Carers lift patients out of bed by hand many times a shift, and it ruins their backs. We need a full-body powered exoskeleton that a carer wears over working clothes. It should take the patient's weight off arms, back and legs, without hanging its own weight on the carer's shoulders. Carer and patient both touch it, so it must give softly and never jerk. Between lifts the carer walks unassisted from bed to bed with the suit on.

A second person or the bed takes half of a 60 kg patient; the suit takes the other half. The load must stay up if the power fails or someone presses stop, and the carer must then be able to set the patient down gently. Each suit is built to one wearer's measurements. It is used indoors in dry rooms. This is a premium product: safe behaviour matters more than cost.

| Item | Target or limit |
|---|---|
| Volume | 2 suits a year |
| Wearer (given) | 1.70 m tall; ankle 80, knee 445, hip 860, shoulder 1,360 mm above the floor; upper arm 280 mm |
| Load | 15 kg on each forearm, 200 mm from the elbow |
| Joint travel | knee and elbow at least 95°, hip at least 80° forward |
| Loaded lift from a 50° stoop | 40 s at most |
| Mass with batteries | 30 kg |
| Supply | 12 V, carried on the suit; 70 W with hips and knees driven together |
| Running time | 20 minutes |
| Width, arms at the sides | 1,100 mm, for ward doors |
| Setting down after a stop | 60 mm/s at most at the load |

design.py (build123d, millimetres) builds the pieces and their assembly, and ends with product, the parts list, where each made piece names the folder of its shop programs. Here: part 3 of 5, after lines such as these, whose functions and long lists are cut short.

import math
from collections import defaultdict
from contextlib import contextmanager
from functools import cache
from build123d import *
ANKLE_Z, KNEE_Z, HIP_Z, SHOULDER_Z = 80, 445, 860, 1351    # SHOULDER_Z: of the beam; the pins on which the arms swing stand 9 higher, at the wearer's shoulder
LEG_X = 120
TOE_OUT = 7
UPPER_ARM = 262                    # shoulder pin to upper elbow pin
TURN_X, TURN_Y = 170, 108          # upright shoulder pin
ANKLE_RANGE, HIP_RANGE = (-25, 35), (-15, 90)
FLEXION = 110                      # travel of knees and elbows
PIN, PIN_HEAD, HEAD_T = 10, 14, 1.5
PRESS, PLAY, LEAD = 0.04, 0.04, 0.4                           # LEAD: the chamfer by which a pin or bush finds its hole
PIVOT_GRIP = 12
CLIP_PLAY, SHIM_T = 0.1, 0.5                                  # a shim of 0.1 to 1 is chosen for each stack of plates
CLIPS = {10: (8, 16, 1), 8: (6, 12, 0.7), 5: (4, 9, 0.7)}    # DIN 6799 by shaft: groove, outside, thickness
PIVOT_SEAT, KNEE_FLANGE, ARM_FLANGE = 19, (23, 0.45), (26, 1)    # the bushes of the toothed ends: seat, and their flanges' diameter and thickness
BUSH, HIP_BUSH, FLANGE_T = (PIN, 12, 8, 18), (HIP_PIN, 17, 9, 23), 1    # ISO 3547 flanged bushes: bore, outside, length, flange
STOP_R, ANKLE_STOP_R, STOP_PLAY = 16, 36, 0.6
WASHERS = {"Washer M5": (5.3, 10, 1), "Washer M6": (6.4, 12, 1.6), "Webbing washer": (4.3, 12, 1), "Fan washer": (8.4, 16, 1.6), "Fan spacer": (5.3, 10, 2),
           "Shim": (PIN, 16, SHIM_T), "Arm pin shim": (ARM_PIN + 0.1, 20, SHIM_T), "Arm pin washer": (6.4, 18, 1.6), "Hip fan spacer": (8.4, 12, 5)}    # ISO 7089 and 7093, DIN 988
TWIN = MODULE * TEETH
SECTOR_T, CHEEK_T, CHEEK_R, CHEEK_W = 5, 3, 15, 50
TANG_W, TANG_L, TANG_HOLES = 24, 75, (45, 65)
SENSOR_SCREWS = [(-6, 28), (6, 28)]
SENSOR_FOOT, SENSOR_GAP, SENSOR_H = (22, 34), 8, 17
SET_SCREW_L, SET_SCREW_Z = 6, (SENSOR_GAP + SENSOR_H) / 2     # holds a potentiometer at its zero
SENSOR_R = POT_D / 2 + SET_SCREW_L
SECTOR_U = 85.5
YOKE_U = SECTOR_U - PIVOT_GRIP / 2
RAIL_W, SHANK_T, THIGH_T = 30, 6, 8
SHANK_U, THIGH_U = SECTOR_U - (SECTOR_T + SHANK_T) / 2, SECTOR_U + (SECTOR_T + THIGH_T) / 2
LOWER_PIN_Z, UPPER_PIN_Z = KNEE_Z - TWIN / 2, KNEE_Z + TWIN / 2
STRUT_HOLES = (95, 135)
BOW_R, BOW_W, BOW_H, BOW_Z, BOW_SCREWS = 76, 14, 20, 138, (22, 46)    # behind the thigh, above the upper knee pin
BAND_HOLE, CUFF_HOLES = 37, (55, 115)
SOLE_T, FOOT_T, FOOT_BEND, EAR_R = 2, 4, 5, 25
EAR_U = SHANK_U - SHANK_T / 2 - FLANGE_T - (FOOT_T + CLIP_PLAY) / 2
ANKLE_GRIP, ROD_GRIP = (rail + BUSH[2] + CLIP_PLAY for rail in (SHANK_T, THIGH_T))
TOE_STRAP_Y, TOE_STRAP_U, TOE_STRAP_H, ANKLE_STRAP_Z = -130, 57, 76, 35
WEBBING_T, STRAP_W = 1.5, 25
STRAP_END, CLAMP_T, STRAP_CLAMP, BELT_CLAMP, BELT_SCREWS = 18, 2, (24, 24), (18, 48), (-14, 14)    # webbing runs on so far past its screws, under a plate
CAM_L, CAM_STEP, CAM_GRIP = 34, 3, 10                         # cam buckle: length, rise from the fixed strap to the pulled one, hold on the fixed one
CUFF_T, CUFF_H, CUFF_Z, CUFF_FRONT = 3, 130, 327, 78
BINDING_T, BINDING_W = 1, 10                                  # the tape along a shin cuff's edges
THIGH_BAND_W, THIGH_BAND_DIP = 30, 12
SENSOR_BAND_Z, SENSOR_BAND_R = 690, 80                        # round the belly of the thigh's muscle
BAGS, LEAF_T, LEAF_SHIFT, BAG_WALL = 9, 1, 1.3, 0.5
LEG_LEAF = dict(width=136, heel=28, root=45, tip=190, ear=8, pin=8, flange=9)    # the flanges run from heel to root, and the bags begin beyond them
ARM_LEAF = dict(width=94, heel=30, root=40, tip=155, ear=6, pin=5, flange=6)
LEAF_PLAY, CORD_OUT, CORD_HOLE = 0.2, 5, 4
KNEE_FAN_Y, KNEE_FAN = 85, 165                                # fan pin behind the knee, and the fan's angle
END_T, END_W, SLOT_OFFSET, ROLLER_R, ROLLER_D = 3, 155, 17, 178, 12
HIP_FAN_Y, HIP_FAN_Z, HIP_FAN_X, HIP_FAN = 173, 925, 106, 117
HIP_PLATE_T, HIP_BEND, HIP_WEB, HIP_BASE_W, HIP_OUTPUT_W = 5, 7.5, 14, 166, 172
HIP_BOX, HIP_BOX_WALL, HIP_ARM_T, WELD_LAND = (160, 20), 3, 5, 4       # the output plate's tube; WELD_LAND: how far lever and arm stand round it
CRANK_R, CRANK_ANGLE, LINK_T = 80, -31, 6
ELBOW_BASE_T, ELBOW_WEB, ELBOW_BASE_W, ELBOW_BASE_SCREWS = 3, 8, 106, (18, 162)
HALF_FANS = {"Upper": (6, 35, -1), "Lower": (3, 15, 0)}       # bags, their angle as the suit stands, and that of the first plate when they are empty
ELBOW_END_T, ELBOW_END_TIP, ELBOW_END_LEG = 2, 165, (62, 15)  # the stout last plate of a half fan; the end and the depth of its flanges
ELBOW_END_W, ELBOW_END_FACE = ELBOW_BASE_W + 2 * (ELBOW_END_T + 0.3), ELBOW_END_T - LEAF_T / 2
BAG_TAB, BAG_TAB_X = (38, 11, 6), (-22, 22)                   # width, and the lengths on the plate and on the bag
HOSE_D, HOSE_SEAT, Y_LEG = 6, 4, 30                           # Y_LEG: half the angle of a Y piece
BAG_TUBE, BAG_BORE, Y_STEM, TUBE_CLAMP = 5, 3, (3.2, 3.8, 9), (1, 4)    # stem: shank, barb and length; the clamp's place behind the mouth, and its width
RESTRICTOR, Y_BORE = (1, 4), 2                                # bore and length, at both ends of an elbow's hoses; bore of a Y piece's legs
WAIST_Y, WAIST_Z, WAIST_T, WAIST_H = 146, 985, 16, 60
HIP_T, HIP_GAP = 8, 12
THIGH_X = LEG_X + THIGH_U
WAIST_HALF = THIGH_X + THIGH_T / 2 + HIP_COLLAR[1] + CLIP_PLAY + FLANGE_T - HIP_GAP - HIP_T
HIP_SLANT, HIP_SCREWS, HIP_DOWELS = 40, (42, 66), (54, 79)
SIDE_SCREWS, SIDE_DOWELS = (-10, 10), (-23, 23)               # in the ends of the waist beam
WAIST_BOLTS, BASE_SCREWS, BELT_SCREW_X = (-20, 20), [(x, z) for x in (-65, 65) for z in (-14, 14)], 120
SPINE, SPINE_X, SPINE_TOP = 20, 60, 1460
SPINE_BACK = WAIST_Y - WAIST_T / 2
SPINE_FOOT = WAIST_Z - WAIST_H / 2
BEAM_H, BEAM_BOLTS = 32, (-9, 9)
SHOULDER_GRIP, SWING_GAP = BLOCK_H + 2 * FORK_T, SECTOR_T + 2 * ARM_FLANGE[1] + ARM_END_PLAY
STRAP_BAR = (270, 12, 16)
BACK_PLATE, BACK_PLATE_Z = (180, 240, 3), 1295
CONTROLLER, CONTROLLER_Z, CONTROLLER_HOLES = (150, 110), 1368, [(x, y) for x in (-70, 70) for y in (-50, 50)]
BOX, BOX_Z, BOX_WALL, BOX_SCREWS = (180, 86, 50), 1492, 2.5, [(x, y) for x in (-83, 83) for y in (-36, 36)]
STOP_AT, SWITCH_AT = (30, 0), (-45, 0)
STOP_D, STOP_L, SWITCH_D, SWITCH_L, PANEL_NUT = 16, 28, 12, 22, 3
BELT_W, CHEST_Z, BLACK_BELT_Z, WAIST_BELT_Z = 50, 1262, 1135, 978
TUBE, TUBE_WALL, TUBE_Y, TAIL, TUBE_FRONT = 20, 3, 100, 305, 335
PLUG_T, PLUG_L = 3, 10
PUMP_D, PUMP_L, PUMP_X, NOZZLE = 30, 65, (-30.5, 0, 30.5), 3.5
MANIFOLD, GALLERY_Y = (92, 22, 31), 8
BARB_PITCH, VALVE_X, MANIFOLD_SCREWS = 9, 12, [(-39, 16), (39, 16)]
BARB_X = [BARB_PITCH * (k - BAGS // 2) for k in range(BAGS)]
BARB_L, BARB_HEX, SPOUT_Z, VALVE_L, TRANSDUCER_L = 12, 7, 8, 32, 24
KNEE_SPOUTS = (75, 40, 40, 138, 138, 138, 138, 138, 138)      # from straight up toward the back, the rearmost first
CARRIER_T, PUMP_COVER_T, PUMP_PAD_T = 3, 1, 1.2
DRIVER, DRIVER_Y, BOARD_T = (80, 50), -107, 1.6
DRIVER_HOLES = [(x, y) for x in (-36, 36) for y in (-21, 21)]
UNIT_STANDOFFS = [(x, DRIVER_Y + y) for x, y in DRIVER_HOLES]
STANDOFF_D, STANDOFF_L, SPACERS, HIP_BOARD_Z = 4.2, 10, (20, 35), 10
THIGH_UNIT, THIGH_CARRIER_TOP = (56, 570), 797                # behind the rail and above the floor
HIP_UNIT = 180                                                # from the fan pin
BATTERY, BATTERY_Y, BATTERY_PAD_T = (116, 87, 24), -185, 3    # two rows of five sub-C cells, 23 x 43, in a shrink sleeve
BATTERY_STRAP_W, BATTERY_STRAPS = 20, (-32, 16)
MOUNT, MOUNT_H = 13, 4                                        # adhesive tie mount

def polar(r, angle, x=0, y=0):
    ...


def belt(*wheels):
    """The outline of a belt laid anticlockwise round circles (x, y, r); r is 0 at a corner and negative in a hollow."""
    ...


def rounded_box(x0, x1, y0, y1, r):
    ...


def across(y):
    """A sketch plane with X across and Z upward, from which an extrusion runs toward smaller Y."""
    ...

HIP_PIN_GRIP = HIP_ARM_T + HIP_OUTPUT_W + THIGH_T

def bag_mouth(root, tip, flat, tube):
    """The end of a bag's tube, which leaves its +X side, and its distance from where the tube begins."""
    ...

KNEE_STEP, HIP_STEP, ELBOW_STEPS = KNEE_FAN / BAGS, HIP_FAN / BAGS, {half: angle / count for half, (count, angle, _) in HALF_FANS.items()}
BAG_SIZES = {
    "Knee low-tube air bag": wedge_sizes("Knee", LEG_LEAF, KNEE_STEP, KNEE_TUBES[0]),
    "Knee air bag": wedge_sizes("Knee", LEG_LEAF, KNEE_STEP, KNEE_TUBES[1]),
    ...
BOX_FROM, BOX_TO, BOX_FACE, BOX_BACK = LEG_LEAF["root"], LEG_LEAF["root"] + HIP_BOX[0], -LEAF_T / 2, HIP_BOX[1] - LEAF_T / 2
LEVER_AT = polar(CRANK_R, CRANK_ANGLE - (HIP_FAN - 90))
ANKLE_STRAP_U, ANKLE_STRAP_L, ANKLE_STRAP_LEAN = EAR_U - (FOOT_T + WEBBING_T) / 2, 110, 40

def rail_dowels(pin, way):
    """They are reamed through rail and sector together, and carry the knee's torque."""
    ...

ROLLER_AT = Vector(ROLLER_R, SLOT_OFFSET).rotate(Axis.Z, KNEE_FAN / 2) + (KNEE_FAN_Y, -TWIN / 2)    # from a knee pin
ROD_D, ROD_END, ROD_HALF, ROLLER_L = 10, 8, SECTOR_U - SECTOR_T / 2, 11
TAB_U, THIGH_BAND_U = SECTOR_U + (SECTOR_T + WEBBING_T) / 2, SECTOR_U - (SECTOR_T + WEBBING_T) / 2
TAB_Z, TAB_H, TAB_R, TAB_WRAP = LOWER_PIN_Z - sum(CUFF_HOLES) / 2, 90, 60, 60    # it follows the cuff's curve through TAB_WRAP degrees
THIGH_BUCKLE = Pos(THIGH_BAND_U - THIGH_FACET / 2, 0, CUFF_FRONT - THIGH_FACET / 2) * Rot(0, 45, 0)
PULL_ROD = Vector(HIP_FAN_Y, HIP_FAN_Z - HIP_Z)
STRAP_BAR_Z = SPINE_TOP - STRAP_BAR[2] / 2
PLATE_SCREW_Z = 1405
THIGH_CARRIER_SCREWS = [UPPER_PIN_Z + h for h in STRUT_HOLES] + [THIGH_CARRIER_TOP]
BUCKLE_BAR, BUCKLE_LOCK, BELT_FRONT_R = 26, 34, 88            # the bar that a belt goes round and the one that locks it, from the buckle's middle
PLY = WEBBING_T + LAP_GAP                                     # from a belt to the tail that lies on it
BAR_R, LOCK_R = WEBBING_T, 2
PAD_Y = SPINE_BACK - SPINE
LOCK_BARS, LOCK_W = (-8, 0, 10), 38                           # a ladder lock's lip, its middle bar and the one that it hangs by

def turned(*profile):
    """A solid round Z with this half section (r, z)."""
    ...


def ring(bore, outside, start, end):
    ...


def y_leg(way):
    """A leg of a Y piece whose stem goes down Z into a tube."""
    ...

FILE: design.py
@cache
def make_tube_clamp():
    """Squeezes a bag's tube onto the stem of a Y piece, behind the barb; drawn with its ear pinched."""
    with BuildPart() as ear_clamp:
        with BuildSketch():
            Circle(BAG_TUBE / 2 + 0.4)
            with Locations((BAG_TUBE / 2 + 1, 0)):
                RectangleRounded(2.4, 3.2, 0.8)
            Circle(BAG_TUBE / 2 - 0.1, mode=Mode.SUBTRACT)
        extrude(amount=TUBE_CLAMP[1])
    return ear_clamp.part


@cache
def make_restrictor(outside):
    """Pushed into a bag's tube or a leg of a Y piece, so that a loaded arm sinks slowly if a hose comes off."""
    return ring(RESTRICTOR[0], outside, -RESTRICTOR[1], 0)


MUSCLE_SENSOR = (24, 28, 7)


@cache
def make_muscle_sensor():
    with BuildPart() as sensor:
        with BuildSketch():
            RectangleRounded(*MUSCLE_SENSOR[:2], 3)
        extrude(amount=MUSCLE_SENSOR[2])
        Cylinder(5, MUSCLE_SENSOR[2] + 5, align=(Align.CENTER, Align.CENTER, Align.MIN))
        fillet(sensor.edges().sort_by(Axis.Z)[-1], 2)
    return sensor.part


@cache
def make_battery():
    with BuildPart() as pack:
        Box(*BATTERY, align=(Align.CENTER, Align.CENTER, Align.MIN))
        fillet(pack.edges(), 4)
    return pack.part


@cache
def make_stop_button():
    """The face of its panel is z = 0."""
    return turned((0, -STOP_L), (STOP_D / 2, -STOP_L), (STOP_D / 2, 0), (11, 0), (11, 4), (6, 4), (6, 9), (15, 11), (15, 16), (9, 20), (0, 20))


@cache
def make_main_switch():
    return turned((0, -SWITCH_L), (SWITCH_D / 2, -SWITCH_L), (SWITCH_D / 2, 0), (8, 0), (8, 2), (5, 2), (5, 8), (1.5, 8), (2.5, 22), (0, 23))


@cache
def make_release_button():
    """Its button lies sunk in the rim, where a patient's body can't press it."""
    return turned((0, -SWITCH_L), (SWITCH_D / 2, -SWITCH_L), (SWITCH_D / 2, 0), (9, 0), (9, 12), (7, 12), (7, 9), (0, 9))


@cache
def make_tube_plug():
    with BuildPart() as plug:
        Box(TUBE, TUBE, PLUG_T, align=(Align.CENTER, Align.CENTER, Align.MIN))
        chamfer(plug.edges().group_by(Axis.Z)[-1], 1)
        Box(TUBE - 2 * TUBE_WALL + PRESS, TUBE - 2 * TUBE_WALL + PRESS, PLUG_L, align=(Align.CENTER, Align.CENTER, Align.MAX))
    return plug.part


@cache
def make_battery_strap():
    """Runs round the pack and the carrier, through two slots."""
    y, low, high = BATTERY[1] / 2, -CARRIER_T, BATTERY_PAD_T + BATTERY[2]
    with BuildPart() as strap:
        with BuildSketch(Plane.YZ):
            add(rounded_box(-y - WEBBING_T, y + WEBBING_T, low - WEBBING_T, high + WEBBING_T, WEBBING_T + 0.1))
            add(rounded_box(-y, y, low, high, 0.1), mode=Mode.SUBTRACT)
        extrude(amount=BATTERY_STRAP_W / 2, both=True)
    return strap.part


@cache
def make_panel_nut(d):
    with BuildPart() as nut:
        with BuildSketch():
            RegularPolygon((d + 3) / 2, 6, major_radius=False)
        extrude(amount=PANEL_NUT)
        Hole(d / 2)
    return nut.part


@cache
def make_washer(name):
    bore, outside, thickness = WASHERS[name]
    return ring(bore, outside, 0, thickness)


@cache
def make_set_screw():
    with BuildPart() as screw:
        add(turned((0, -SET_SCREW_L), (1.1, -SET_SCREW_L), (1.5, 0.4 - SET_SCREW_L), (1.5, 0), (0, 0)))
        with BuildSketch():
            RegularPolygon(1.5 / 2, 6, major_radius=False)
        extrude(amount=-2, mode=Mode.SUBTRACT)
    return screw.part


@cache
def make_tie_mount():
    """The cable runs along Y, and the tie under the bridge along X."""
    with BuildPart() as mount:
        with BuildSketch():
            RectangleRounded(MOUNT, MOUNT, 2)
        extrude(amount=1.4)
        Box(4, 8, MOUNT_H, align=(Align.CENTER, Align.CENTER, Align.MIN))
        with Locations((0, 0, 1.4)):
            Box(4, 5, 1.6, align=(Align.CENTER, Align.CENTER, Align.MIN), mode=Mode.SUBTRACT)
    return mount.part


@cache
def make_buckle():
    """A side-release buckle, shut, with a ladder of two bars at each end; the belts come in along X at z = 0."""
    low, high, bars = -2.5, 7, ((BUCKLE_BAR, BAR_R + WEBBING_T / 2, BAR_R), (BUCKLE_LOCK, PLY + LOCK_R + WEBBING_T / 2, LOCK_R))
    with BuildPart() as buckle:
        with BuildSketch(Plane.XY.offset(low)):
            RectangleRounded(2 * (BUCKLE_LOCK + 4), BELT_W + 8, 3)
            with Locations((4, BELT_W / 2 + 9), (4, -BELT_W / 2 - 9)):
                Ellipse(9, 8, mode=Mode.SUBTRACT)
        extrude(amount=high - low)
        with Locations((-BUCKLE_BAR - 5, 0), (BUCKLE_BAR + 5, 0)):
            Box(20, BELT_W + 0.4, 4 * high, mode=Mode.SUBTRACT)
        for x, z, r in bars:
            with Locations(*[Plane((end * x, 0, z), z_dir=(0, 1, 0)) for end in (1, -1)]):
                Cylinder(r, BELT_W + 4)
        with Locations((-10, 0, high)):
            Box(1, 2 * BELT_W, 2, mode=Mode.SUBTRACT)
    return buckle.part


@cache
def make_belt_slider():
    """A tri-glide that keeps a tail on its belt, which runs along X through z = 0."""
    top = PLY + WEBBING_T / 2
    with BuildPart() as glide:
        with BuildSketch(Plane.XY.offset(top)):
            RectangleRounded(30, BELT_W + 8, 7)
            RectangleRounded(21, BELT_W - 1, 3, mode=Mode.SUBTRACT)
        extrude(amount=3)
        with Locations((0, 0, top)):
            Box(4, BELT_W + 6, PLY + WEBBING_T + 2, align=(Align.CENTER, Align.CENTER, Align.MAX))
            Box(6, BELT_W, PLY + WEBBING_T, align=(Align.CENTER, Align.CENTER, Align.MAX), mode=Mode.SUBTRACT)
    return glide.part


@cache
def make_cam_buckle(width):
    """The pulled strap runs along X through z = 0, under the lever; the fixed one enters from +X below it."""
    floor = -CAM_STEP - WEBBING_T / 2 - 1
    with BuildPart() as buckle:
        with BuildSketch(Plane.XY.offset(floor)):
            RectangleRounded(CAM_L, width + 7, 4)
        extrude(amount=4 - floor)
        with BuildSketch(across(0)):
            add(belt((6, 3, 2.5), (-12, 4.5, 1)))
        extrude(amount=width / 2 - 1, both=True)
        Box(CAM_L, width, WEBBING_T, mode=Mode.SUBTRACT)
        with Locations((CAM_L / 2, 0, -CAM_STEP)):
            Box(2 * CAM_GRIP, width, WEBBING_T, mode=Mode.SUBTRACT)
    return buckle.part


@cache
def make_ladder_lock():
    """The webbing comes in along Y at z = 0."""
    turn, (lip, *bars) = BAR_R + WEBBING_T / 2, LOCK_BARS
    seats = [(lip, PLY + LOCK_R + WEBBING_T / 2, LOCK_R), *[(y, turn, BAR_R) for y in bars]]
    with BuildPart() as lock:
        with BuildSketch(Plane.YZ):
            add(belt(*[(y, z, r + 1.5) for y, z, r in (seats[0], seats[-1])]))
        extrude(amount=LOCK_W / 2 + 5, both=True)
        Box(LOCK_W + 0.4, 60, 30, mode=Mode.SUBTRACT)
        for y, z, r in seats:
            with Locations(Plane((0, y, z), z_dir=(1, 0, 0))):
                Cylinder(r, LOCK_W + 4)
    return lock.part


# ================================================================ where every copy goes, in the order of assembly
SIDES = {"left": 1, "right": -1}
X, Y, Z = Vector(1, 0, 0), Vector(0, 1, 0), Vector(0, 0, 1)
WORLD = Location()
places, bodies, steps = defaultdict(list), defaultdict(list), [[]]
joins, joints, stops, couples, loops, slings, bends, cords, drives, tools, harnesses = ([] for _ in range(11))


def spot(frame, *point):
    return (frame * Pos(*point)).position


def heading(frame, *way):
    return (spot(frame, *way) - frame.position).normalized()


def aim(point, z, x=None):
    """A place whose Z points along z."""
    return Plane(Vector(point), z_dir=z, x_dir=x).location


def lay(point, x, y):
    """A place whose X and Y point along x and y."""
    return aim(point, Vector(x).cross(Vector(y)), x)


def numbers(vector):
    return [round(v, 4) for v in Vector(vector)]


def note(piece, place, body):
    places[piece].append(place)
    bodies[body].append(copy := f"{piece}-{len(places[piece])}")
    return copy


def step(copies, way=None, travel=100, **how):
    steps[-1].append({"put": copies, **({"from": numbers(way), "travel": travel} if way is not None else {}), **how})


def put(piece, place, body, way=None, travel=100, join=(), **how):
    """One copy in a step of its own; join: how it is fixed, and to which copies."""
    copy = note(piece, place, body)
    step([copy], way, travel, **how)
    joins.extend([copy, other, join[0]] for other in join[1:])
    return copy


def put_all(piece, spots, body, way, travel=30, join=()):
    copies = [note(piece, place, body) for place in spots]
    step(copies, way, travel)
    joins.extend([copy, other, join[0]] for copy in copies for other in join[1:])
    return copies


@contextmanager
def group(name, way, travel=100):
    """What is built aside on the bench and then fitted as one."""
    steps.append([])
    yield
    built = steps.pop()
    steps[-1].append({"group": name, "steps": built})
    step(["@" + name], way, travel)


def screws(d, length, frame, points, way, body, washer=None):
    """Button-head screws that bear at these points of a frame and look along way; short ones stretch too little to stay tight without a lock."""
    way = heading(frame, way)
    seats = [aim(spot(frame, p), way) for p in points]
    if washer:
        put_all(washer, seats, body, way, 10)
        seats = [seat * Pos(0, 0, WASHERS[washer][2]) for seat in seats]
    return put_all(f"Screw M{d}x{length}" + ", thread lock" * (length < 2.5 * d), seats, body, way, length + 6)


def clip(shaft, pin, grip, body, way):
    """The E-clip of a pin, pushed on from the side way."""
    put(f"E-clip {CLIPS[shaft][0]}", aim(spot(pin, 0, 0, grip + CLIP_PLAY), heading(pin, Z), -way), body, way, 20)


def shim_and_clip(pin, grip, body, way):
    """The shim that takes up what a stack of plates leaves of a headed pin's grip, and the E-clip."""
    put("Shim", pin * Pos(0, 0, grip), body, heading(pin, Z), 10)
    clip(PIN, pin, grip + SHIM_T, body, way)


def clamp(piece, seat, heights, body):
    """A clamp plate on the end of a strap, and its screws."""
    put(piece, seat, body, heading(seat, Z), 10)
    screws(4, 8, seat, [(0, y, CLAMP_T) for y in heights], Z, body)


def dowels(length, points, way, body, *seats):
    """Dowels that are driven in from the side way, until they are flush with these points."""
    return put_all(f"Dowel {length}", [aim(point, -way) for point in points], body, way, length + 10, join=("press", *seats))


def fan_pin(piece, d, middle, grip, body, out, way):
    """A pin that is pushed in from the side out, and its two E-clips."""
    pin = put(piece, aim(middle, out), body, out, grip + 20)
    for end in (out, -out):
        clip(d, aim(middle, end), grip / 2, body, way)
    return pin


def hinge(name, on, moves, at, axis, limits, **more):
    joints.append({"name": name, "type": "hinge", "on": on, "moves": moves, "at": numbers(at), "axis": numbers(axis), "range": [round(v, 2) for v in limits], **more})


def arm_aside(name):
    """How the wearer holds an arm to clear his thigh and trunk."""
    return {f"{name} shoulder spread": 26, f"{name} shoulder swing": 30}


def free_hinge(name, on, moves, at, axis, limits, dowel, slotted, **more):
    """A joint without a drive; a pin in a curved slot ends its travel."""
    hinge(name, on, moves, at, axis, limits, holds_by="load", **more)    # it follows the limb that is strapped into it
    stops.extend({"joint": name, "at": end, "between": [slotted, dowel]} for end in limits)


def angle_sensor(name, place, link, pin, pin_body):
    """Bracket and potentiometer over the end of a pin, which centres them before the screws are tightened; returns the potentiometer and its place."""
    out = heading(place, Z)
    coupling = put("Potentiometer coupling", place * Pos(0, 0, 1.5), pin_body, out, 15, join=("glue", pin))
    with group(f"{name} sensor", out, 30):
        put("Sensor bracket", place, link)
        pot, shaft = note("Potentiometer", place, link), note("Potentiometer shaft", place, pin_body)
        step([pot, shaft], out, 30)
        put("Set screw", place * aim((0, PLAY / 2 - SENSOR_R, SET_SCREW_Z), -Y), link, heading(place, -Y), 10)
    joins.append([shaft, coupling, "glue"])
    screws(3, 20, place, [(*p, SENSOR_H) for p in SENSOR_SCREWS], Z, link)
    return pot, place

def bushed(name, piece, place, body, out, bush, faces, face_t):
    """A toothed end that comes from the side out, with bushes pressed into these faces."""
    with group(f"{name}, {piece.lower()}", out, 40):
        link = put(piece, place, body)
        holes = [spot(place, 0, y) for y in ([0, UPPER_ARM] if piece == "Upper arm bar" else [0])]
        for way in faces:
            put_all(bush, [aim(hole + way * (SECTOR_T / 2 + face_t), -way) for hole in holes], body, way, 20, join=("press", link))
    return link


def knee_pins(name, pins, out, middle, links, link_body):
    """Two toothed ends between yoke and cheek. pins, middle: their places and the cheeks' on the middle plane; links: piece, place and body of each end."""
    depth = PIVOT_GRIP / 2
    yoke = put("Knee yoke", Pos(-out * (depth - CHEEK_T / 2)) * middle, link_body)
    seats = [aim(p - out * depth, out) for p in pins]
    axles = put_all("Pivot pin", seats, link_body, -out, join=("press", yoke))
    ends = [bushed(name, *link, out, "Knee bush", [out], KNEE_FLANGE[1]) for link in links]
    put("Cheek plate", Pos(out * (depth - CHEEK_T / 2)) * middle, link_body, out, 30)
    apart = (pins[0] - pins[1]).normalized()
    for seat, way in zip(seats, (apart, -apart)):
        shim_and_clip(seat, PIVOT_GRIP, link_body, way)
    return axles, ends


def arm_pins(points, out, cheek, body):
    """Pins that are pressed through an arm's outer cheek; points: on the bar's middle plane."""
    heads = [aim(p + out * (SWING_GAP / 2 + CHEEK_T + SHIM_T), -out) for p in points]
    put_all("Arm pin shim", heads, body, out, 10)
    return put_all("Arm pin", heads, body, out, join=("press", cheek))


def arm_pin_screws(points, out, body):
    screws(6, 10, WORLD, [p - out * (SWING_GAP / 2 + CHEEK_T) for p in points], -out, body, "Arm pin washer")


def elbow_pins(name, pins, out, middle, links, link_body):
    """As a knee's, but the two cheeks are clamped to a stiff frame, since an elbow has this one side only."""
    aside = out * (SWING_GAP + CHEEK_T) / 2
    axles = arm_pins(pins, out, put("Outer elbow cheek", Pos(aside) * middle, link_body), link_body)
    ends = [bushed(name, *link, -out, "Pivot bush", [out, -out], ARM_FLANGE[1]) for link in links]
    put("Cheek plate", Pos(-aside) * middle, link_body, -out, 30)
    arm_pin_screws(pins, out, link_body)
    return axles, ends


def bag(piece, frame, side, body, way, plates, travel=60):
    """A bag with its tube turned to the outside of the suit, stuck along its inner edge only, so that it stays flat while it is vented; returns it with the mouth of its tube."""
    place = frame * Rot(0, 90 - 90 * side, 0)
    return put(piece, place, body, way, travel, join=("glue", *plates)), place * bag_mouth(*BAG_SIZES[piece])[0].location


def wedge(fan, angle, step_angle, web=0):
    """The place of the bag whose middle points along angle; web: how far the plate on one side lies off the pin, + or - for the side."""
    return fan * Rot(angle, 0, 0) * Pos(0, 0, math.copysign(abs(web) + LEAF_T / 2, web) / 2 / math.cos(math.radians(step_angle / 2)) if web else 0)


def stack(fan, side, name, first, last, angles, bag_pieces, leaf, webs, rise=1):
    """Bags and thin plates laid in turn on the first plate (copy, body), and one more bag, which goes with the body last if there is one. angles: of every plate; rise: -1 if they fall."""
    plate, body = first
    bags, leaves = [], []
    for k, piece in enumerate(bag_pieces):
        way = heading(fan * Rot(angles[k + 1], 0, 0), Y + Z * rise)
        bags.append(bag(piece, wedge(fan, (angles[k] + angles[k + 1]) / 2, abs(angles[1] - angles[0]), webs.get(k, 0)), side, last if last and k == leaf[1] else body, way, [plate]))
        if k < leaf[1]:
            place = fan * Rot(angles[k + 1], 0, 0) * Pos(rise * (k - (leaf[1] - 1) / 2) * LEAF_SHIFT, 0, 0)
            plate = put(leaf[0], place, next_body := f"{name} plate {k + 1}", way, 60, join=("glue", bags[-1][0]))
            slings.append([bags[-1][0], body, next_body])
            leaves.append((body := next_body, plate, place))
    return bags, leaves


def cord(points):
    """The elastic tape that is knotted to the tip of every plate and keeps them evenly spaced."""
    cords.append({"d": 3, "finish": "white fabric", "through": [[body, numbers(spot(place, *at)), numbers(heading(place, Z * way))] for body, place, at, way in points]})


def follow(plate, drive, ratio):
    """A fan's plate turns through its share of the fan's angle."""
    couples.append({"follows": plate, "drive": drive, "ratio": ratio, "cable": True})    # the bags at one pressure share it out, and the tape only evens it


def pump_unit(name, frame, carrier, body, spouts=None, turned_fuse=None, board_z=STANDOFF_L - CARRIER_T, valve="Exhaust valve"):
    """Manifold, pumps, valves and driver board. spouts: how elbow barbs are aimed; turned_fuse: how a fuse board under the driver is. Returns the copies that hoses and wires reach."""
    out, up, along = (heading(frame, v) for v in (Z, Y, X))
    width, depth, height = MANIFOLD
    level, unit = PUMP_D / 2, {"frame": frame, "carrier": carrier, "body": body}
    with group(f"{name} pumps", out):
        block = put("Manifold", frame, body)
        unit["pumps"] = put_all("Air pump", [frame * aim((x, 0, level), Y) for x in PUMP_X], body, -up, join=("glue", block))    # nozzles sealed in with silicone
        unit["valve"] = put(valve, frame * aim((VALVE_X, depth, level), Y), body, up, 20)
        unit["transducer"] = put("Pressure transducer", frame * aim((-VALVE_X, depth, level), Y), body, up, 20)
        put("Relief valve", frame * aim((width / 2, GALLERY_Y, level), X), body, along, 20)
        put("Bleed valve", frame * aim((-width / 2, GALLERY_Y, level), -X), body, -along, 20)
    with group(f"{name} pump cover", out):
        unit["cover"] = put("Pump cover", frame, body)
        put("Pump pad", frame * Pos(0, 0, height - PUMP_PAD_T), body, -out, 50, join=("glue", unit["cover"]))
    screws(3, 35, frame, [(*p, height + PUMP_COVER_T) for p in MANIFOLD_SCREWS], Z, body)
    ports = [frame * Pos(x, GALLERY_Y, height) * Rot(0, 0, turn) for x, turn in zip(BARB_X, spouts or [0] * BAGS)]
    seat = aim((0, HOSE_SEAT, SPOUT_Z), Y) if spouts else Pos(0, 0, HOSE_SEAT)
    unit["barbs"] = list(zip(put_all("Elbow barb" if spouts else "Hose barb", ports, body, out), [port * seat for port in ports]))
    deck = frame * Pos(0, DRIVER_Y, board_z)
    if turned_fuse is not None:
        unit["fuse deck"] = deck * Rot(0, 0, turned_fuse)
        unit["Fuse board"] = put("Fuse board", unit["fuse deck"], body, out, 40)
        deck = spacers(deck, SPACERS[0], body)
    unit["deck"], unit["Driver board"] = deck, put("Driver board", deck, body, out, 40)
    if turned_fuse is None:
        screws(3, 6, deck, [(*p, BOARD_T) for p in DRIVER_HOLES], Z, body)
    else:
        unit["lid"] = spacers(deck, SPACERS[1], body)
    return unit


def spacers(deck, length, body):
    """Four spacers on a board; returns the deck that they carry."""
    put_all(f"Board spacer {length}", [deck * Pos(*p, BOARD_T) for p in DRIVER_HOLES], body, heading(deck, Z), 12)
    return deck * Pos(0, 0, BOARD_T + length)


def standoffs(frame, holes, thickness, plate, body):
    put_all("Standoff", [frame * Pos(*p, -thickness) for p in holes], body, heading(frame, -Z), join=("press", plate))


def panel_switch(piece, place, wall, body, opening=None):
    """A switch through a wall, and its nut, which comes from behind or drops in from the side opening; returns the switch and its place."""
    switch, behind = put(piece, place, body, heading(place, Z), 40), heading(place, -Z)
    way_in = {"path": [numbers(behind * (STOP_L - wall + 0.5)), numbers(opening * 40)]} if opening else {"way": behind, "travel": 30}
    put(f"{piece} nut", place * Pos(0, 0, -wall - PANEL_NUT), body, **way_in)
    return switch, place


LEG_CORD, ARM_CORD = (0, LEG_LEAF["tip"] + CORD_OUT, 0), (0, ARM_LEAF["tip"] + CORD_OUT, 0)
OVER_BAGS = (0, ELBOW_END_TIP + 10, 8)    # where an elbow's tape leaves an end plate and runs on outside the thick bags


def build_back():
    """Waist beam, spine, shoulder beam and the controller."""
    waist = put("Waist beam", Pos(0, WAIST_Y, WAIST_Z), "trunk")
    spine = put_all("Spine bar", [Pos(x, SPINE_BACK - SPINE / 2, SPINE_FOOT) for x in (SPINE_X, -SPINE_X)], "trunk", -Y)
    pairs = lambda y, heights: [(x, y, z) for x in (SPINE_X, -SPINE_X) for z in heights]
    screws(6, 30, WORLD, pairs(PAD_Y, [WAIST_Z + z for z in WAIST_BOLTS]), -Y, "trunk")
    with group("shoulder beam", -Y):
        beam = put("Shoulder beam", Pos(0, TURN_Y, SHOULDER_Z), "trunk")
        for way in (Z, -Z):
            put_all("Flanged bush", [aim(Vector(x, TURN_Y, SHOULDER_Z) + way * (BEAM_H / 2 + FLANGE_T), -way) for x in (TURN_X, -TURN_X)], "trunk", way, join=("press", beam))
    back = lay((0, SPINE_BACK, BACK_PLATE_Z), -X, Z)
    face = lambda z: back * Pos(0, z - BACK_PLATE_Z, BACK_PLATE[2])
    with group("back plate", Y):
        plate = put("Back plate", back, "trunk")
        standoffs(face(CONTROLLER_Z), CONTROLLER_HOLES, BACK_PLATE[2], plate, "trunk")
        with group("switch box", Y):
            box = put("Switch box", face(BOX_Z), "trunk")
            put_all("Insert", [face(BOX_Z) * Pos(p) * Rot(180, 0, 0) for p in BOX_SCREWS], "trunk", -Y, join=("press", box))
            switches = {piece: panel_switch(piece, face(BOX_Z) * Pos(*at, BOX[2]), BOX_WALL, "trunk") for piece, at in (("Stop button", STOP_AT), ("Main switch", SWITCH_AT))}
        screws(3, 6, face(BOX_Z), [(*p, -BACK_PLATE[2]) for p in BOX_SCREWS], -Z, "trunk")
    screws(6, 35, WORLD, pairs(SPINE_BACK + BACK_PLATE[2], [SHOULDER_Z + z for z in BEAM_BOLTS]), Y, "trunk")
    screws(5, 12, WORLD, pairs(SPINE_BACK + BACK_PLATE[2], [PLATE_SCREW_Z]), Y, "trunk")
    put("Strap bar", Pos(0, PAD_Y - STRAP_BAR[1] / 2, STRAP_BAR_Z), "trunk", -Y)
    screws(5, 25, WORLD, pairs(PAD_Y - STRAP_BAR[1], [STRAP_BAR_Z]), -Y, "trunk")
    deck = face(CONTROLLER_Z) * Pos(0, 0, STANDOFF_L - BACK_PLATE[2])
    board = put("Controller board", deck, "trunk", Y)
    screws(3, 6, deck, [(*p, BOARD_T) for p in CONTROLLER_HOLES], Z, "trunk")
    return dict(waist=waist, spine=spine, beam=beam, plate=plate, board=board, deck=deck, switches=switches, cover=face(CONTROLLER_Z), box=face(BOX_Z))


def build_leg(name, side):
    foot, shank, link, thigh = (f"{name} {part}" for part in ("foot", "shank", "knee link", "thigh"))
    leg, out = Pos(side * LEG_X, 0, 0), X * side
    at = lambda u, y, z: Vector(side * LEG_X + u, y, z)
    shod = leg * Rot(0, 0, side * TOE_OUT)
    plate = put(f"{name.title()} foot plate", leg, foot)
    put("Sole", shod, foot, -Z, join=("glue", plate))
    sectors, crank = {}, aim(at(side * (THIGH_U + THIGH_T / 2), *polar(CRANK_R, CRANK_ANGLE, 0, HIP_Z)), -out)
    for e in (side, -side):
        way, where = X * e, "outer" if e == side else "inner"
        put("Flanged bush", aim(at(e * (EAR_U + FOOT_T / 2 + FLANGE_T), 0, ANKLE_Z), -way), foot, way, 30, join=("press", plate))
        seat = aim(at(e * (SHANK_U + SHANK_T / 2), 0, ANKLE_Z), -way)
        with group(f"{name} {where} shank rail", way):
            rail = put("Shank rail", lay(at(e * SHANK_U, 0, ANKLE_Z), Y, Z), shank)
            _, stop = put_all("Ankle pin", [seat, Pos(0, 0, ANKLE_STOP_R) * seat], shank, way, join=("press", rail))
        shim_and_clip(seat, ANKLE_GRIP, shank, Y)
        if e == side:
            free_hinge(f"{name} ankle", shank, foot, seat.position, -X, ANKLE_RANGE, stop, plate, after={f"{name} hip": 40, f"{name} knee": 20})
        pins = [at(e * SECTOR_U, 0, z) for z in (UPPER_PIN_Z, LOWER_PIN_Z)]
        with group(f"{name} {where} knee", way):
            axles, sectors[e] = knee_pins(f"{name} {where} knee", pins, way, lay(at(e * SECTOR_U, 0, KNEE_Z), Y, Z),
                                          [("Thigh sector", lay(pins[0], Y, Z), thigh), ("Shank sector", lay(pins[1], Y, -Z), shank)], link)
        put("Knee strut", lay(pins[1], Y, -Z), shank, way)
        screws(5, 12, WORLD, [at(e * (SHANK_U - SHANK_T / 2), 0, LOWER_PIN_Z - h) for h in (*TANG_HOLES, *STRUT_HOLES)], -way, shank, "Washer M5")
        dowels(10, [at(e * (SECTOR_U + SECTOR_T / 2), *p) for p in rail_dowels(LOWER_PIN_Z, -1)], way, shank, sectors[e][1], rail)
        face = lambda z, extra=0: at(e * (THIGH_U + THIGH_T / 2 + extra), 0, z)
        if e == side:
            with group(f"{name} thigh rail", way):
                rail = thigh_rail = put("Thigh rail", lay(at(e * THIGH_U, 0, HIP_Z), Y, Z), thigh)
                hip_pin, pin = put("Hip pin", aim((side * WAIST_HALF, 0, HIP_Z), out), thigh, out, 40, join=("press", rail)), axles[0]
                put("Crank pin", crank, thigh, out, 30, join=("press", rail))
        else:
            rail = put("Inner thigh rail", lay(at(e * THIGH_U, 0, UPPER_PIN_Z), Y, Z), thigh, way)
        screws(5, 14, WORLD, [face(UPPER_PIN_Z + h) for h in TANG_HOLES], way, thigh, "Washer M5")
        dowels(10, [at(e * (SECTOR_U - SECTOR_T / 2), *p) for p in rail_dowels(UPPER_PIN_Z, 1)], -way, thigh, sectors[e][0], rail)
        put("Knee strut", lay(pins[0], Y, Z), thigh, Y)
        if e == side:
            bow = put("Thigh bow", Pos(at(0, 0, UPPER_PIN_Z + BOW_Z)), thigh, Y)
        screws(6, 14, WORLD, [at(e * (ROD_HALF + SECTOR_T), y, UPPER_PIN_Z + BOW_Z) for y in BOW_SCREWS], way, thigh)
        if e == side:
            unit = lay(face(THIGH_UNIT[1], CARRIER_T) + Y * THIGH_UNIT[0], -Y * side, -Z)
            with group(f"{name} thigh carrier", way):
                carrier = put("Thigh carrier", lay(unit.position - way * CARRIER_T / 2, -Y, -Z), thigh)
                standoffs(unit, UNIT_STANDOFFS, CARRIER_T, carrier, thigh)
            screws(5, 16, WORLD, [face(z, CARRIER_T) for z in THIGH_CARRIER_SCREWS[:2]], way, thigh)
            screws(5, 10, WORLD, [face(THIGH_CARRIER_TOP, CARRIER_T)], way, thigh)
        else:
            screws(5, 14, WORLD, [face(UPPER_PIN_Z + h) for h in STRUT_HOLES], way, thigh, "Washer M5")
    travel = (0, FLEXION / 2)
    hinge(f"{name} knee", thigh, link, at(0, 0, UPPER_PIN_Z), X, travel, after={f"{name} hip": 25})
    hinge(f"{name} knee lower pin", link, shank, at(0, 0, LOWER_PIN_Z), X, travel)
    couples.append({"follows": f"{name} knee lower pin", "drive": f"{name} knee", "ratio": 1, "between": sectors[side][::-1], "planet": True})
    stops.append({"joint": f"{name} knee", "at": 0, "between": sectors[side]})

    fan, half = Pos(at(0, KNEE_FAN_Y, KNEE_Z)), KNEE_FAN / 2
    angles = [k * KNEE_STEP - half for k in range(BAGS + 1)]
    lower, upper = f"{name} knee lower end plate", f"{name} knee upper end plate"
    shift = (END_T + 0.3) / 2
    ends = fan * Rot(-half, 0, 0) * Pos(-shift, 0, 0) * Rot(0, 180, 0), fan * Rot(half, 0, 0) * Pos(shift, 0, 0)
    rollers = [at(0, ROLLER_AT.X, LOWER_PIN_Z - ROLLER_AT.Y), at(0, ROLLER_AT.X, UPPER_PIN_Z + ROLLER_AT.Y)]
    with group(f"{name} knee fan", Y, 250):
        bags, leaves = stack(fan, side, f"{name} knee", (put("Knee end plate", ends[0], lower), lower), upper, angles,
                             ["Knee end air bag", *(["Knee air bag", "Knee low-tube air bag"] * BAGS)[:BAGS - 2], "Knee end air bag"], ("Leg fan plate", BAGS - 1), {})
        put("Knee end plate", ends[1], upper, heading(ends[1], Z), 60, join=("glue", bags[-1][0]))
        slings.append([bags[-1][0], leaves[-1][0], upper])
        bends.append([bags[-2][0], bags[-1][0]])
        for centre, body in zip(rollers, (shank, thigh)):
            put("Cross rod", aim(centre, X), body, X, 200)
            for e in (1, -1):
                put("Slot roller", aim(centre + X * e * (ROD_HALF - ROLLER_L / 2 - 0.15), X), body, X * e, 30)
        put("Knee fan pin", aim(fan.position, X), link, X, 200)
    for e in (1, -1):
        screws(5, 10, WORLD, [fan.position + X * e * (YOKE_U + CHEEK_T)], X * e, link)
        for centre, body in zip(rollers, (shank, thigh)):
            screws(5, 12, WORLD, [centre + X * e * (ROD_HALF + SECTOR_T)], X * e, body)
    bent = ROLLER_AT.rotate(Axis.Z, -FLEXION / 2) + (-KNEE_FAN_Y, TWIN / 2)
    closing = half - math.degrees(math.atan2(bent.Y, bent.X) - math.asin(SLOT_OFFSET / bent.length))
    for body, end, centre, limb, sign in zip((lower, upper), ends, rollers, (shank, thigh), (1, -1)):
        hinge(body, link, body, fan.position, X * sign, (0, closing))
        loops.append({"between": [body, limb], "type": "slot", "at": numbers(centre), "axis": numbers(X), "along": numbers(heading(end, Y))})
    for (body, _, _), angle in zip(leaves, angles[1:]):
        hinge(body, link, body, fan.position, -X, sorted((0, closing * angle / half)))
        follow(body, upper, angle / half)
    cord([(lower, ends[0], LEG_CORD, -1), *[(body, place, LEG_CORD, 1) for body, _, place in leaves], (upper, ends[1], LEG_CORD, 1)])
    # At 60 kPa the fan gives the straight knee 71 N m and the bent one more; the pumps fill its 5 l at 6 degrees a second, and at 3 under the rated load.
    # The upper pin turns through half of the knee's angle, so it sees twice the torque at half the speed.
    drives.append({"joint": f"{name} knee", "by": [bags[-1][0], bags[0][0]], "rated": 100, "peak": 142, "speed": 3})

    put("Battery pad", unit * Pos(0, BATTERY_Y), thigh, out, 20, join=("glue", carrier))
    battery = put("Battery pack", unit * Pos(0, BATTERY_Y, BATTERY_PAD_T), thigh, out)
    for x in BATTERY_STRAPS:
        put("Battery strap", unit * Pos(side * x, BATTERY_Y), thigh, join=("tie", battery, carrier), in_place="threaded")
    knee = dict(bags=bags, fan=fan, battery=battery, rail=thigh_rail, hip_pin=hip_pin, crank=crank,
                unit=pump_unit(f"{name} knee", unit, carrier, thigh, [side * (180 - a) for a in KNEE_SPOUTS[::side]], 90 - 90 * side))

    put("Bow pad", Pos(at(0, 0, UPPER_PIN_Z + BOW_Z)), thigh, -Y, join=("glue", bow))
    tabs, facing = {}, lambda e: Rot(0, 0, 90 - 90 * e)
    for e in (1, -1):
        tabs[e] = put("Shin cuff tab", lay(at(0, 0, TAB_Z), X, Z) * facing(e), shank, X * e, 30)
        for h in CUFF_HOLES:
            clamp("Strap clamp", aim(at(e * (TAB_U + WEBBING_T / 2), 0, LOWER_PIN_Z - h), X * e, Y), [0], shank)
    cuff = put("Shin cuff", lay(at(0, 0, CUFF_Z), X, Z), shank, join=("sew", tabs[-side]), in_place="wound")
    put_all("Cuff binding", [lay(at(0, 0, CUFF_Z + e * (CUFF_H - BINDING_W) / 2), X, Z) for e in (1, -1)], shank, -Y, 80, join=("sew", cuff))
    dipped = Pos(at(0, 0, UPPER_PIN_Z + BAND_HOLE)) * Rot(THIGH_BAND_DIP, 0, 0) * lay((0, 0, 0), X, Z) * facing(side)
    leaning = Pos(at(0, 0, ANKLE_STRAP_Z)) * Rot(ANKLE_STRAP_LEAN, 0, 0) * facing(side)
    for pieces, frame, half, buckle, width, body in ((("Thigh band", "Thigh buckle strap"), dipped, THIGH_BAND_U, THIGH_BUCKLE, THIGH_BAND_W, thigh),
                                                     (("Ankle strap", "Ankle buckle strap"), leaning, ANKLE_STRAP_U, Pos(0, 0, ANKLE_STRAP_L), STRAP_W, foot)):
        halves = [put(piece, frame, body, in_place="wound") for piece in pieces]
        for e in (1, -1):
            clamp("Strap clamp", frame * aim((e * (half - WEBBING_T / 2), 0, 0), X * -e, Y), [0], body)
        put(f"Cam buckle {width}", frame * buckle, body, join=("clamp", *halves), along=halves[0])
    put("Sandal", shod * Pos(0, 0, SOLE_T + FOOT_T), foot, heading(shod, -Y), 300, join=("glue", plate))
    toe = shod * Pos(0, TOE_STRAP_Y, 0) * facing(side)
    toe_strap = put("Toe strap", toe, foot, join=("glue", plate), in_place="threaded")
    put(f"Cam buckle {STRAP_W}", toe * Pos(0, 0, TOE_STRAP_H), foot, join=("clamp", toe_strap), along=toe_strap)
    wrap = Pos(at(0, 0, SENSOR_BAND_Z)) * Rot(0, 90 - 90 * side, 0)
    knee["band"] = put("Thigh sensor band", wrap, thigh, join=("glue", thigh_rail), in_place="wound")
    place = aim(at(side * (THIGH_U - THIGH_T / 2 - SENSOR_BAND_R), WEBBING_T / 2 - SENSOR_BAND_R, SENSOR_BAND_Z), Y, -X)
    knee["muscle"] = put("Muscle sensor", place, thigh, Y, 30, join=("glue", knee["band"])), place
    knee["angle"] = angle_sensor(f"{name} knee", aim(at(side * (SECTOR_U + SECTOR_T / 2), 0, UPPER_PIN_Z), out, Y * side), thigh, pin, link)
    return knee


def build_hip(name, side, back):
    """Hangs a leg on the waist, and fits the fan that pulls it back."""
    thigh, output, rod, out = f"{name} thigh", f"{name} hip output plate", f"{name} pull rod", X * side
    centre = lambda x: Vector(side * x, 0, HIP_Z)
    slant = Vector(0, *polar(1, HIP_SLANT))
    with group(f"{name} waist side", out):
        plate = put("Waist side plate", lay(centre(WAIST_HALF + HIP_T / 2), slant, X.cross(slant)), "trunk")
        put("Hip bush", aim(centre(WAIST_HALF + HIP_T + FLANGE_T), -out), "trunk", out, 20, join=("press", plate))
    beam_end = lambda heights: [(side * (WAIST_HALF + HIP_T), WAIST_Y, WAIST_Z + z) for z in heights]
    screws(6, 20, WORLD, beam_end(SIDE_SCREWS), out, "trunk")
    dowels(28, beam_end(SIDE_DOWELS), out, "trunk", plate, back["waist"])

    fan = Pos(side * HIP_FAN_X, HIP_FAN_Y, HIP_FAN_Z)
    angles = [k * HIP_STEP - 90 for k in range(BAGS + 1)]
    base, last = fan * Rot(angles[0], 0, 0), fan * Rot(angles[-1], 0, 0)
    unit = last * Pos(0, HIP_UNIT, BOX_BACK)
    first = put("Hip fan base", base, "trunk", Y)
    screws(6, 14, base, [(x, HIP_FAN_Z - WAIST_Z + z, -HIP_WEB) for x, z in BASE_SCREWS], Z, "trunk")
    put_all("Hip fan spacer", [base * aim(way * (HIP_BASE_W / 2 - HIP_PLATE_T), -way) for way in (X, -X)], "trunk", heading(base, Z), join=("glue", first))
    bags, leaves = stack(fan, side, f"{name} hip", (first, "trunk"), output, angles, ["Hip end air bag", *["Hip air bag"] * (BAGS - 2), "Hip top air bag"],
                         ("Leg fan plate", BAGS - 1), {0: -HIP_WEB})
    with group(f"{name} hip output", heading(last, Y + Z), 120):
        mover = put("Hip output plate", last, output)
        ears = {way: put(piece, last * lay((way * (HIP_OUTPUT_W + t) / 2, 0, 0), Y, Z), output, X * way, 30, join=("weld", mover))
                for piece, way, t in (("Hip lever", side, THIGH_T), ("Hip output arm", -side, HIP_ARM_T))}
        for way, ear in ears.items():
            put("Fan bush", aim(fan.position + X * way * (HIP_OUTPUT_W / 2 - FLANGE_T), X * way), output, X * -way, 20, join=("press", ear))
        lever = aim(spot(last, side * HIP_OUTPUT_W / 2, *LEVER_AT), out)
        put("Crank pin", lever, output, -out, 30, join=("press", ears[side]))
        put_all(f"Board spacer {HIP_BOARD_Z}", [unit * Pos(p) for p in UNIT_STANDOFFS], output, heading(unit, Z), 12)
        pumps = pump_unit(f"{name} hip", unit, mover, output, [0] * BAGS, board_z=HIP_BOARD_Z)
    joins.append([bags[-1][0], mover, "glue"])
    slings.append([bags[-1][0], leaves[-1][0], output])
    put_all("Fan washer", [aim(fan.position + way * HIP_BASE_W / 2, way) for way in (X, -X)], "trunk", -Y)
    fan_pin("Hip fan pin", LEG_LEAF["pin"], fan.position + out * (THIGH_T - HIP_ARM_T) / 2, HIP_PIN_GRIP, "trunk", out, Z)
    hip = dict(bags=bags, fan=fan, plate=plate, unit=pumps)

    crank = centre(THIGH_X + THIGH_T / 2) + Vector(0, *polar(CRANK_R, CRANK_ANGLE))
    with group(f"{name} pull rod", out, 30):
        along = Vector(0, *tuple(PULL_ROD)[:2]).normalized()
        bar = put("Pull rod", lay(crank - out * (THIGH_T + FLANGE_T + LINK_T / 2), along, X.cross(along)), rod)
        put("Flanged bush", aim(crank - out * THIGH_T, -out), rod, out, 20, join=("press", bar))
        put("Flanged bush", lever * Pos(0, 0, THIGH_T), rod, -out, 20, join=("press", bar))
    shim_and_clip(lever, ROD_GRIP, output, Y)
    with group(f"{name} leg", out, 60):
        knee = build_leg(name, side)
    shim_and_clip(knee["crank"], ROD_GRIP, thigh, -Z)
    spacer = put("Hip spacer", lay(centre(WAIST_HALF + HIP_T + HIP_GAP / 2), slant.cross(X), slant), "trunk", out, 30)
    face = aim(centre(WAIST_HALF + 2 * HIP_T + HIP_GAP), out, slant.cross(out))
    with group(f"{name} hip cheek", out, 30):
        cheek = put("Hip cheek", face * Pos(0, 0, -HIP_T / 2), "trunk")
        put("Hip bush", face * Pos(0, 0, -HIP_T - FLANGE_T), "trunk", -out, 20, join=("press", cheek))
    screws(6, 30, face, [(0, r, 0) for r in HIP_SCREWS], Z, "trunk", "Washer M6")
    dowels(28, [spot(face, 0, r) for r in HIP_DOWELS], out, "trunk", cheek, spacer, plate)
    hip["angle"] = angle_sensor(f"{name} hip", face, "trunk", knee["hip_pin"], thigh)

    hinge(f"{name} hip", "trunk", thigh, centre(THIGH_X), -X, HIP_RANGE, after=arm_aside(name))
    stops.append({"joint": f"{name} hip", "at": HIP_RANGE[0], "between": [knee["rail"], spacer]})
    hinge(output, "trunk", output, fan.position, -X, HIP_RANGE)
    hinge(rod, thigh, rod, crank, X, HIP_RANGE)
    loops.append({"between": [rod, output], "at": numbers(lever.position), "axis": numbers(X)})
    for k, (body, _, _) in enumerate(leaves, 1):
        hinge(body, "trunk", body, fan.position, -X, [a * k / BAGS for a in HIP_RANGE])
        follow(body, output, k / BAGS)
    cord([("trunk", base * Pos(0, 0, -HIP_WEB), LEG_CORD, 1), *[(body, place, LEG_CORD, 1) for body, _, place in leaves], (output, last * Pos(0, 0, BOX_FACE), LEG_CORD, 1)])
    # At 60 kPa the fan gives 78 N m on the stop, 85 standing and 110 in a stoop of 50 degrees, where the wearer's own back carries his trunk.
    # The pumps fill its 3.3 l at 7 degrees a second, and at 3 under the rated load.
    drives.append({"joint": f"{name} hip", "by": [bags[0][0], bags[-1][0]], "rated": 70, "peak": 85, "speed": 7})
    return hip, knee


def half_fan(name, half, side, frame, base_body, rise, thick):
    """Bags and plates on a base, and a thick bag at the place thick on the end plate; frame: Y along the base, Z toward the bags if rise is 1."""
    base, (count, angle, _) = frame if rise > 0 else frame * Rot(0, 180, 0), HALF_FANS[half]
    first = put("Elbow fan base", base, base_body, heading(base, Z))
    hinged = [first, screws(4, 6, base, [(0, y, -ELBOW_WEB) for y in ELBOW_BASE_SCREWS], Z, base_body)[0]]
    if half == "Lower":    # spacers take up the room of the plates that this fan has less
        hinged += put_all("Fan spacer", [base * aim(way * (ELBOW_BASE_W / 2 - ELBOW_BASE_T), -way) for way in (X, -X)], base_body, heading(base, Z), join=("glue", first))
    body, place = f"{name} elbow {half.lower()} plate {count}", base * Rot(angle, 0, 0)
    bags, leaves = stack(frame, side, f"{name} elbow {half.lower()}", (first, base_body), None, [rise * k * ELBOW_STEPS[half] for k in range(count + 1)],
                         [f"{half} elbow {kind}air bag" for kind in ["end ", *["", "low-tube "] * count][:count]], ("Elbow fan plate", count - 1), {0: -rise * ELBOW_WEB}, rise)
    with group(f"{name} {half.lower()} end plate", heading(place, Z), 60):
        plate = put("Elbow end plate", place, body)
        middle = bag(f"{half} elbow middle air bag", thick, side, body, heading(place, Z), [plate])
        tabs = put_all("Bag tab", [place * Pos(x, 0, 0) for x in BAG_TAB_X], body, heading(place, Y - Z), join=("glue", plate))
    joins.extend([[bags[-1][0], plate, "glue"], *[[tab, middle[0], "sew"] for tab in tabs]])
    slings.append([bags[-1][0], leaves[-1][0], body])
    hinged.append(fan_pin("Elbow fan pin", ARM_LEAF["pin"], frame.position, ELBOW_END_W, base_body, heading(frame, X * side), heading(frame, -Y)))
    end_bag, mouth = bags[0]
    put("Tube clamp", mouth * Pos(0, 0, -sum(TUBE_CLAMP)), base_body, heading(mouth, Z), 20, join=("clamp", end_bag))
    fork = put("Y piece", mouth, base_body, heading(mouth, Z), 20, join=("press", end_bag))
    legs = [(fork, mouth * y_leg(way) * Pos(0, 0, HOSE_SEAT)) for way in (-1, 1)]
    for _, seat in legs:
        put("Y leg restrictor", seat, base_body, heading(seat, Z), 20, join=("press", fork))
    for (copy, seat), on in zip([*bags[1:], middle], [*[leaf[0] for leaf in leaves], body]):
        put("Bag tube restrictor", seat, on, heading(seat, Z), 20, join=("press", copy))
    return dict(base=base, bags=[*bags, middle], leaves=[*leaves, (body, plate, place)], fed=[legs[0], *bags[2:], middle], loop=(legs[1], bags[1]), end=[plate, *tabs], hinge=hinged)
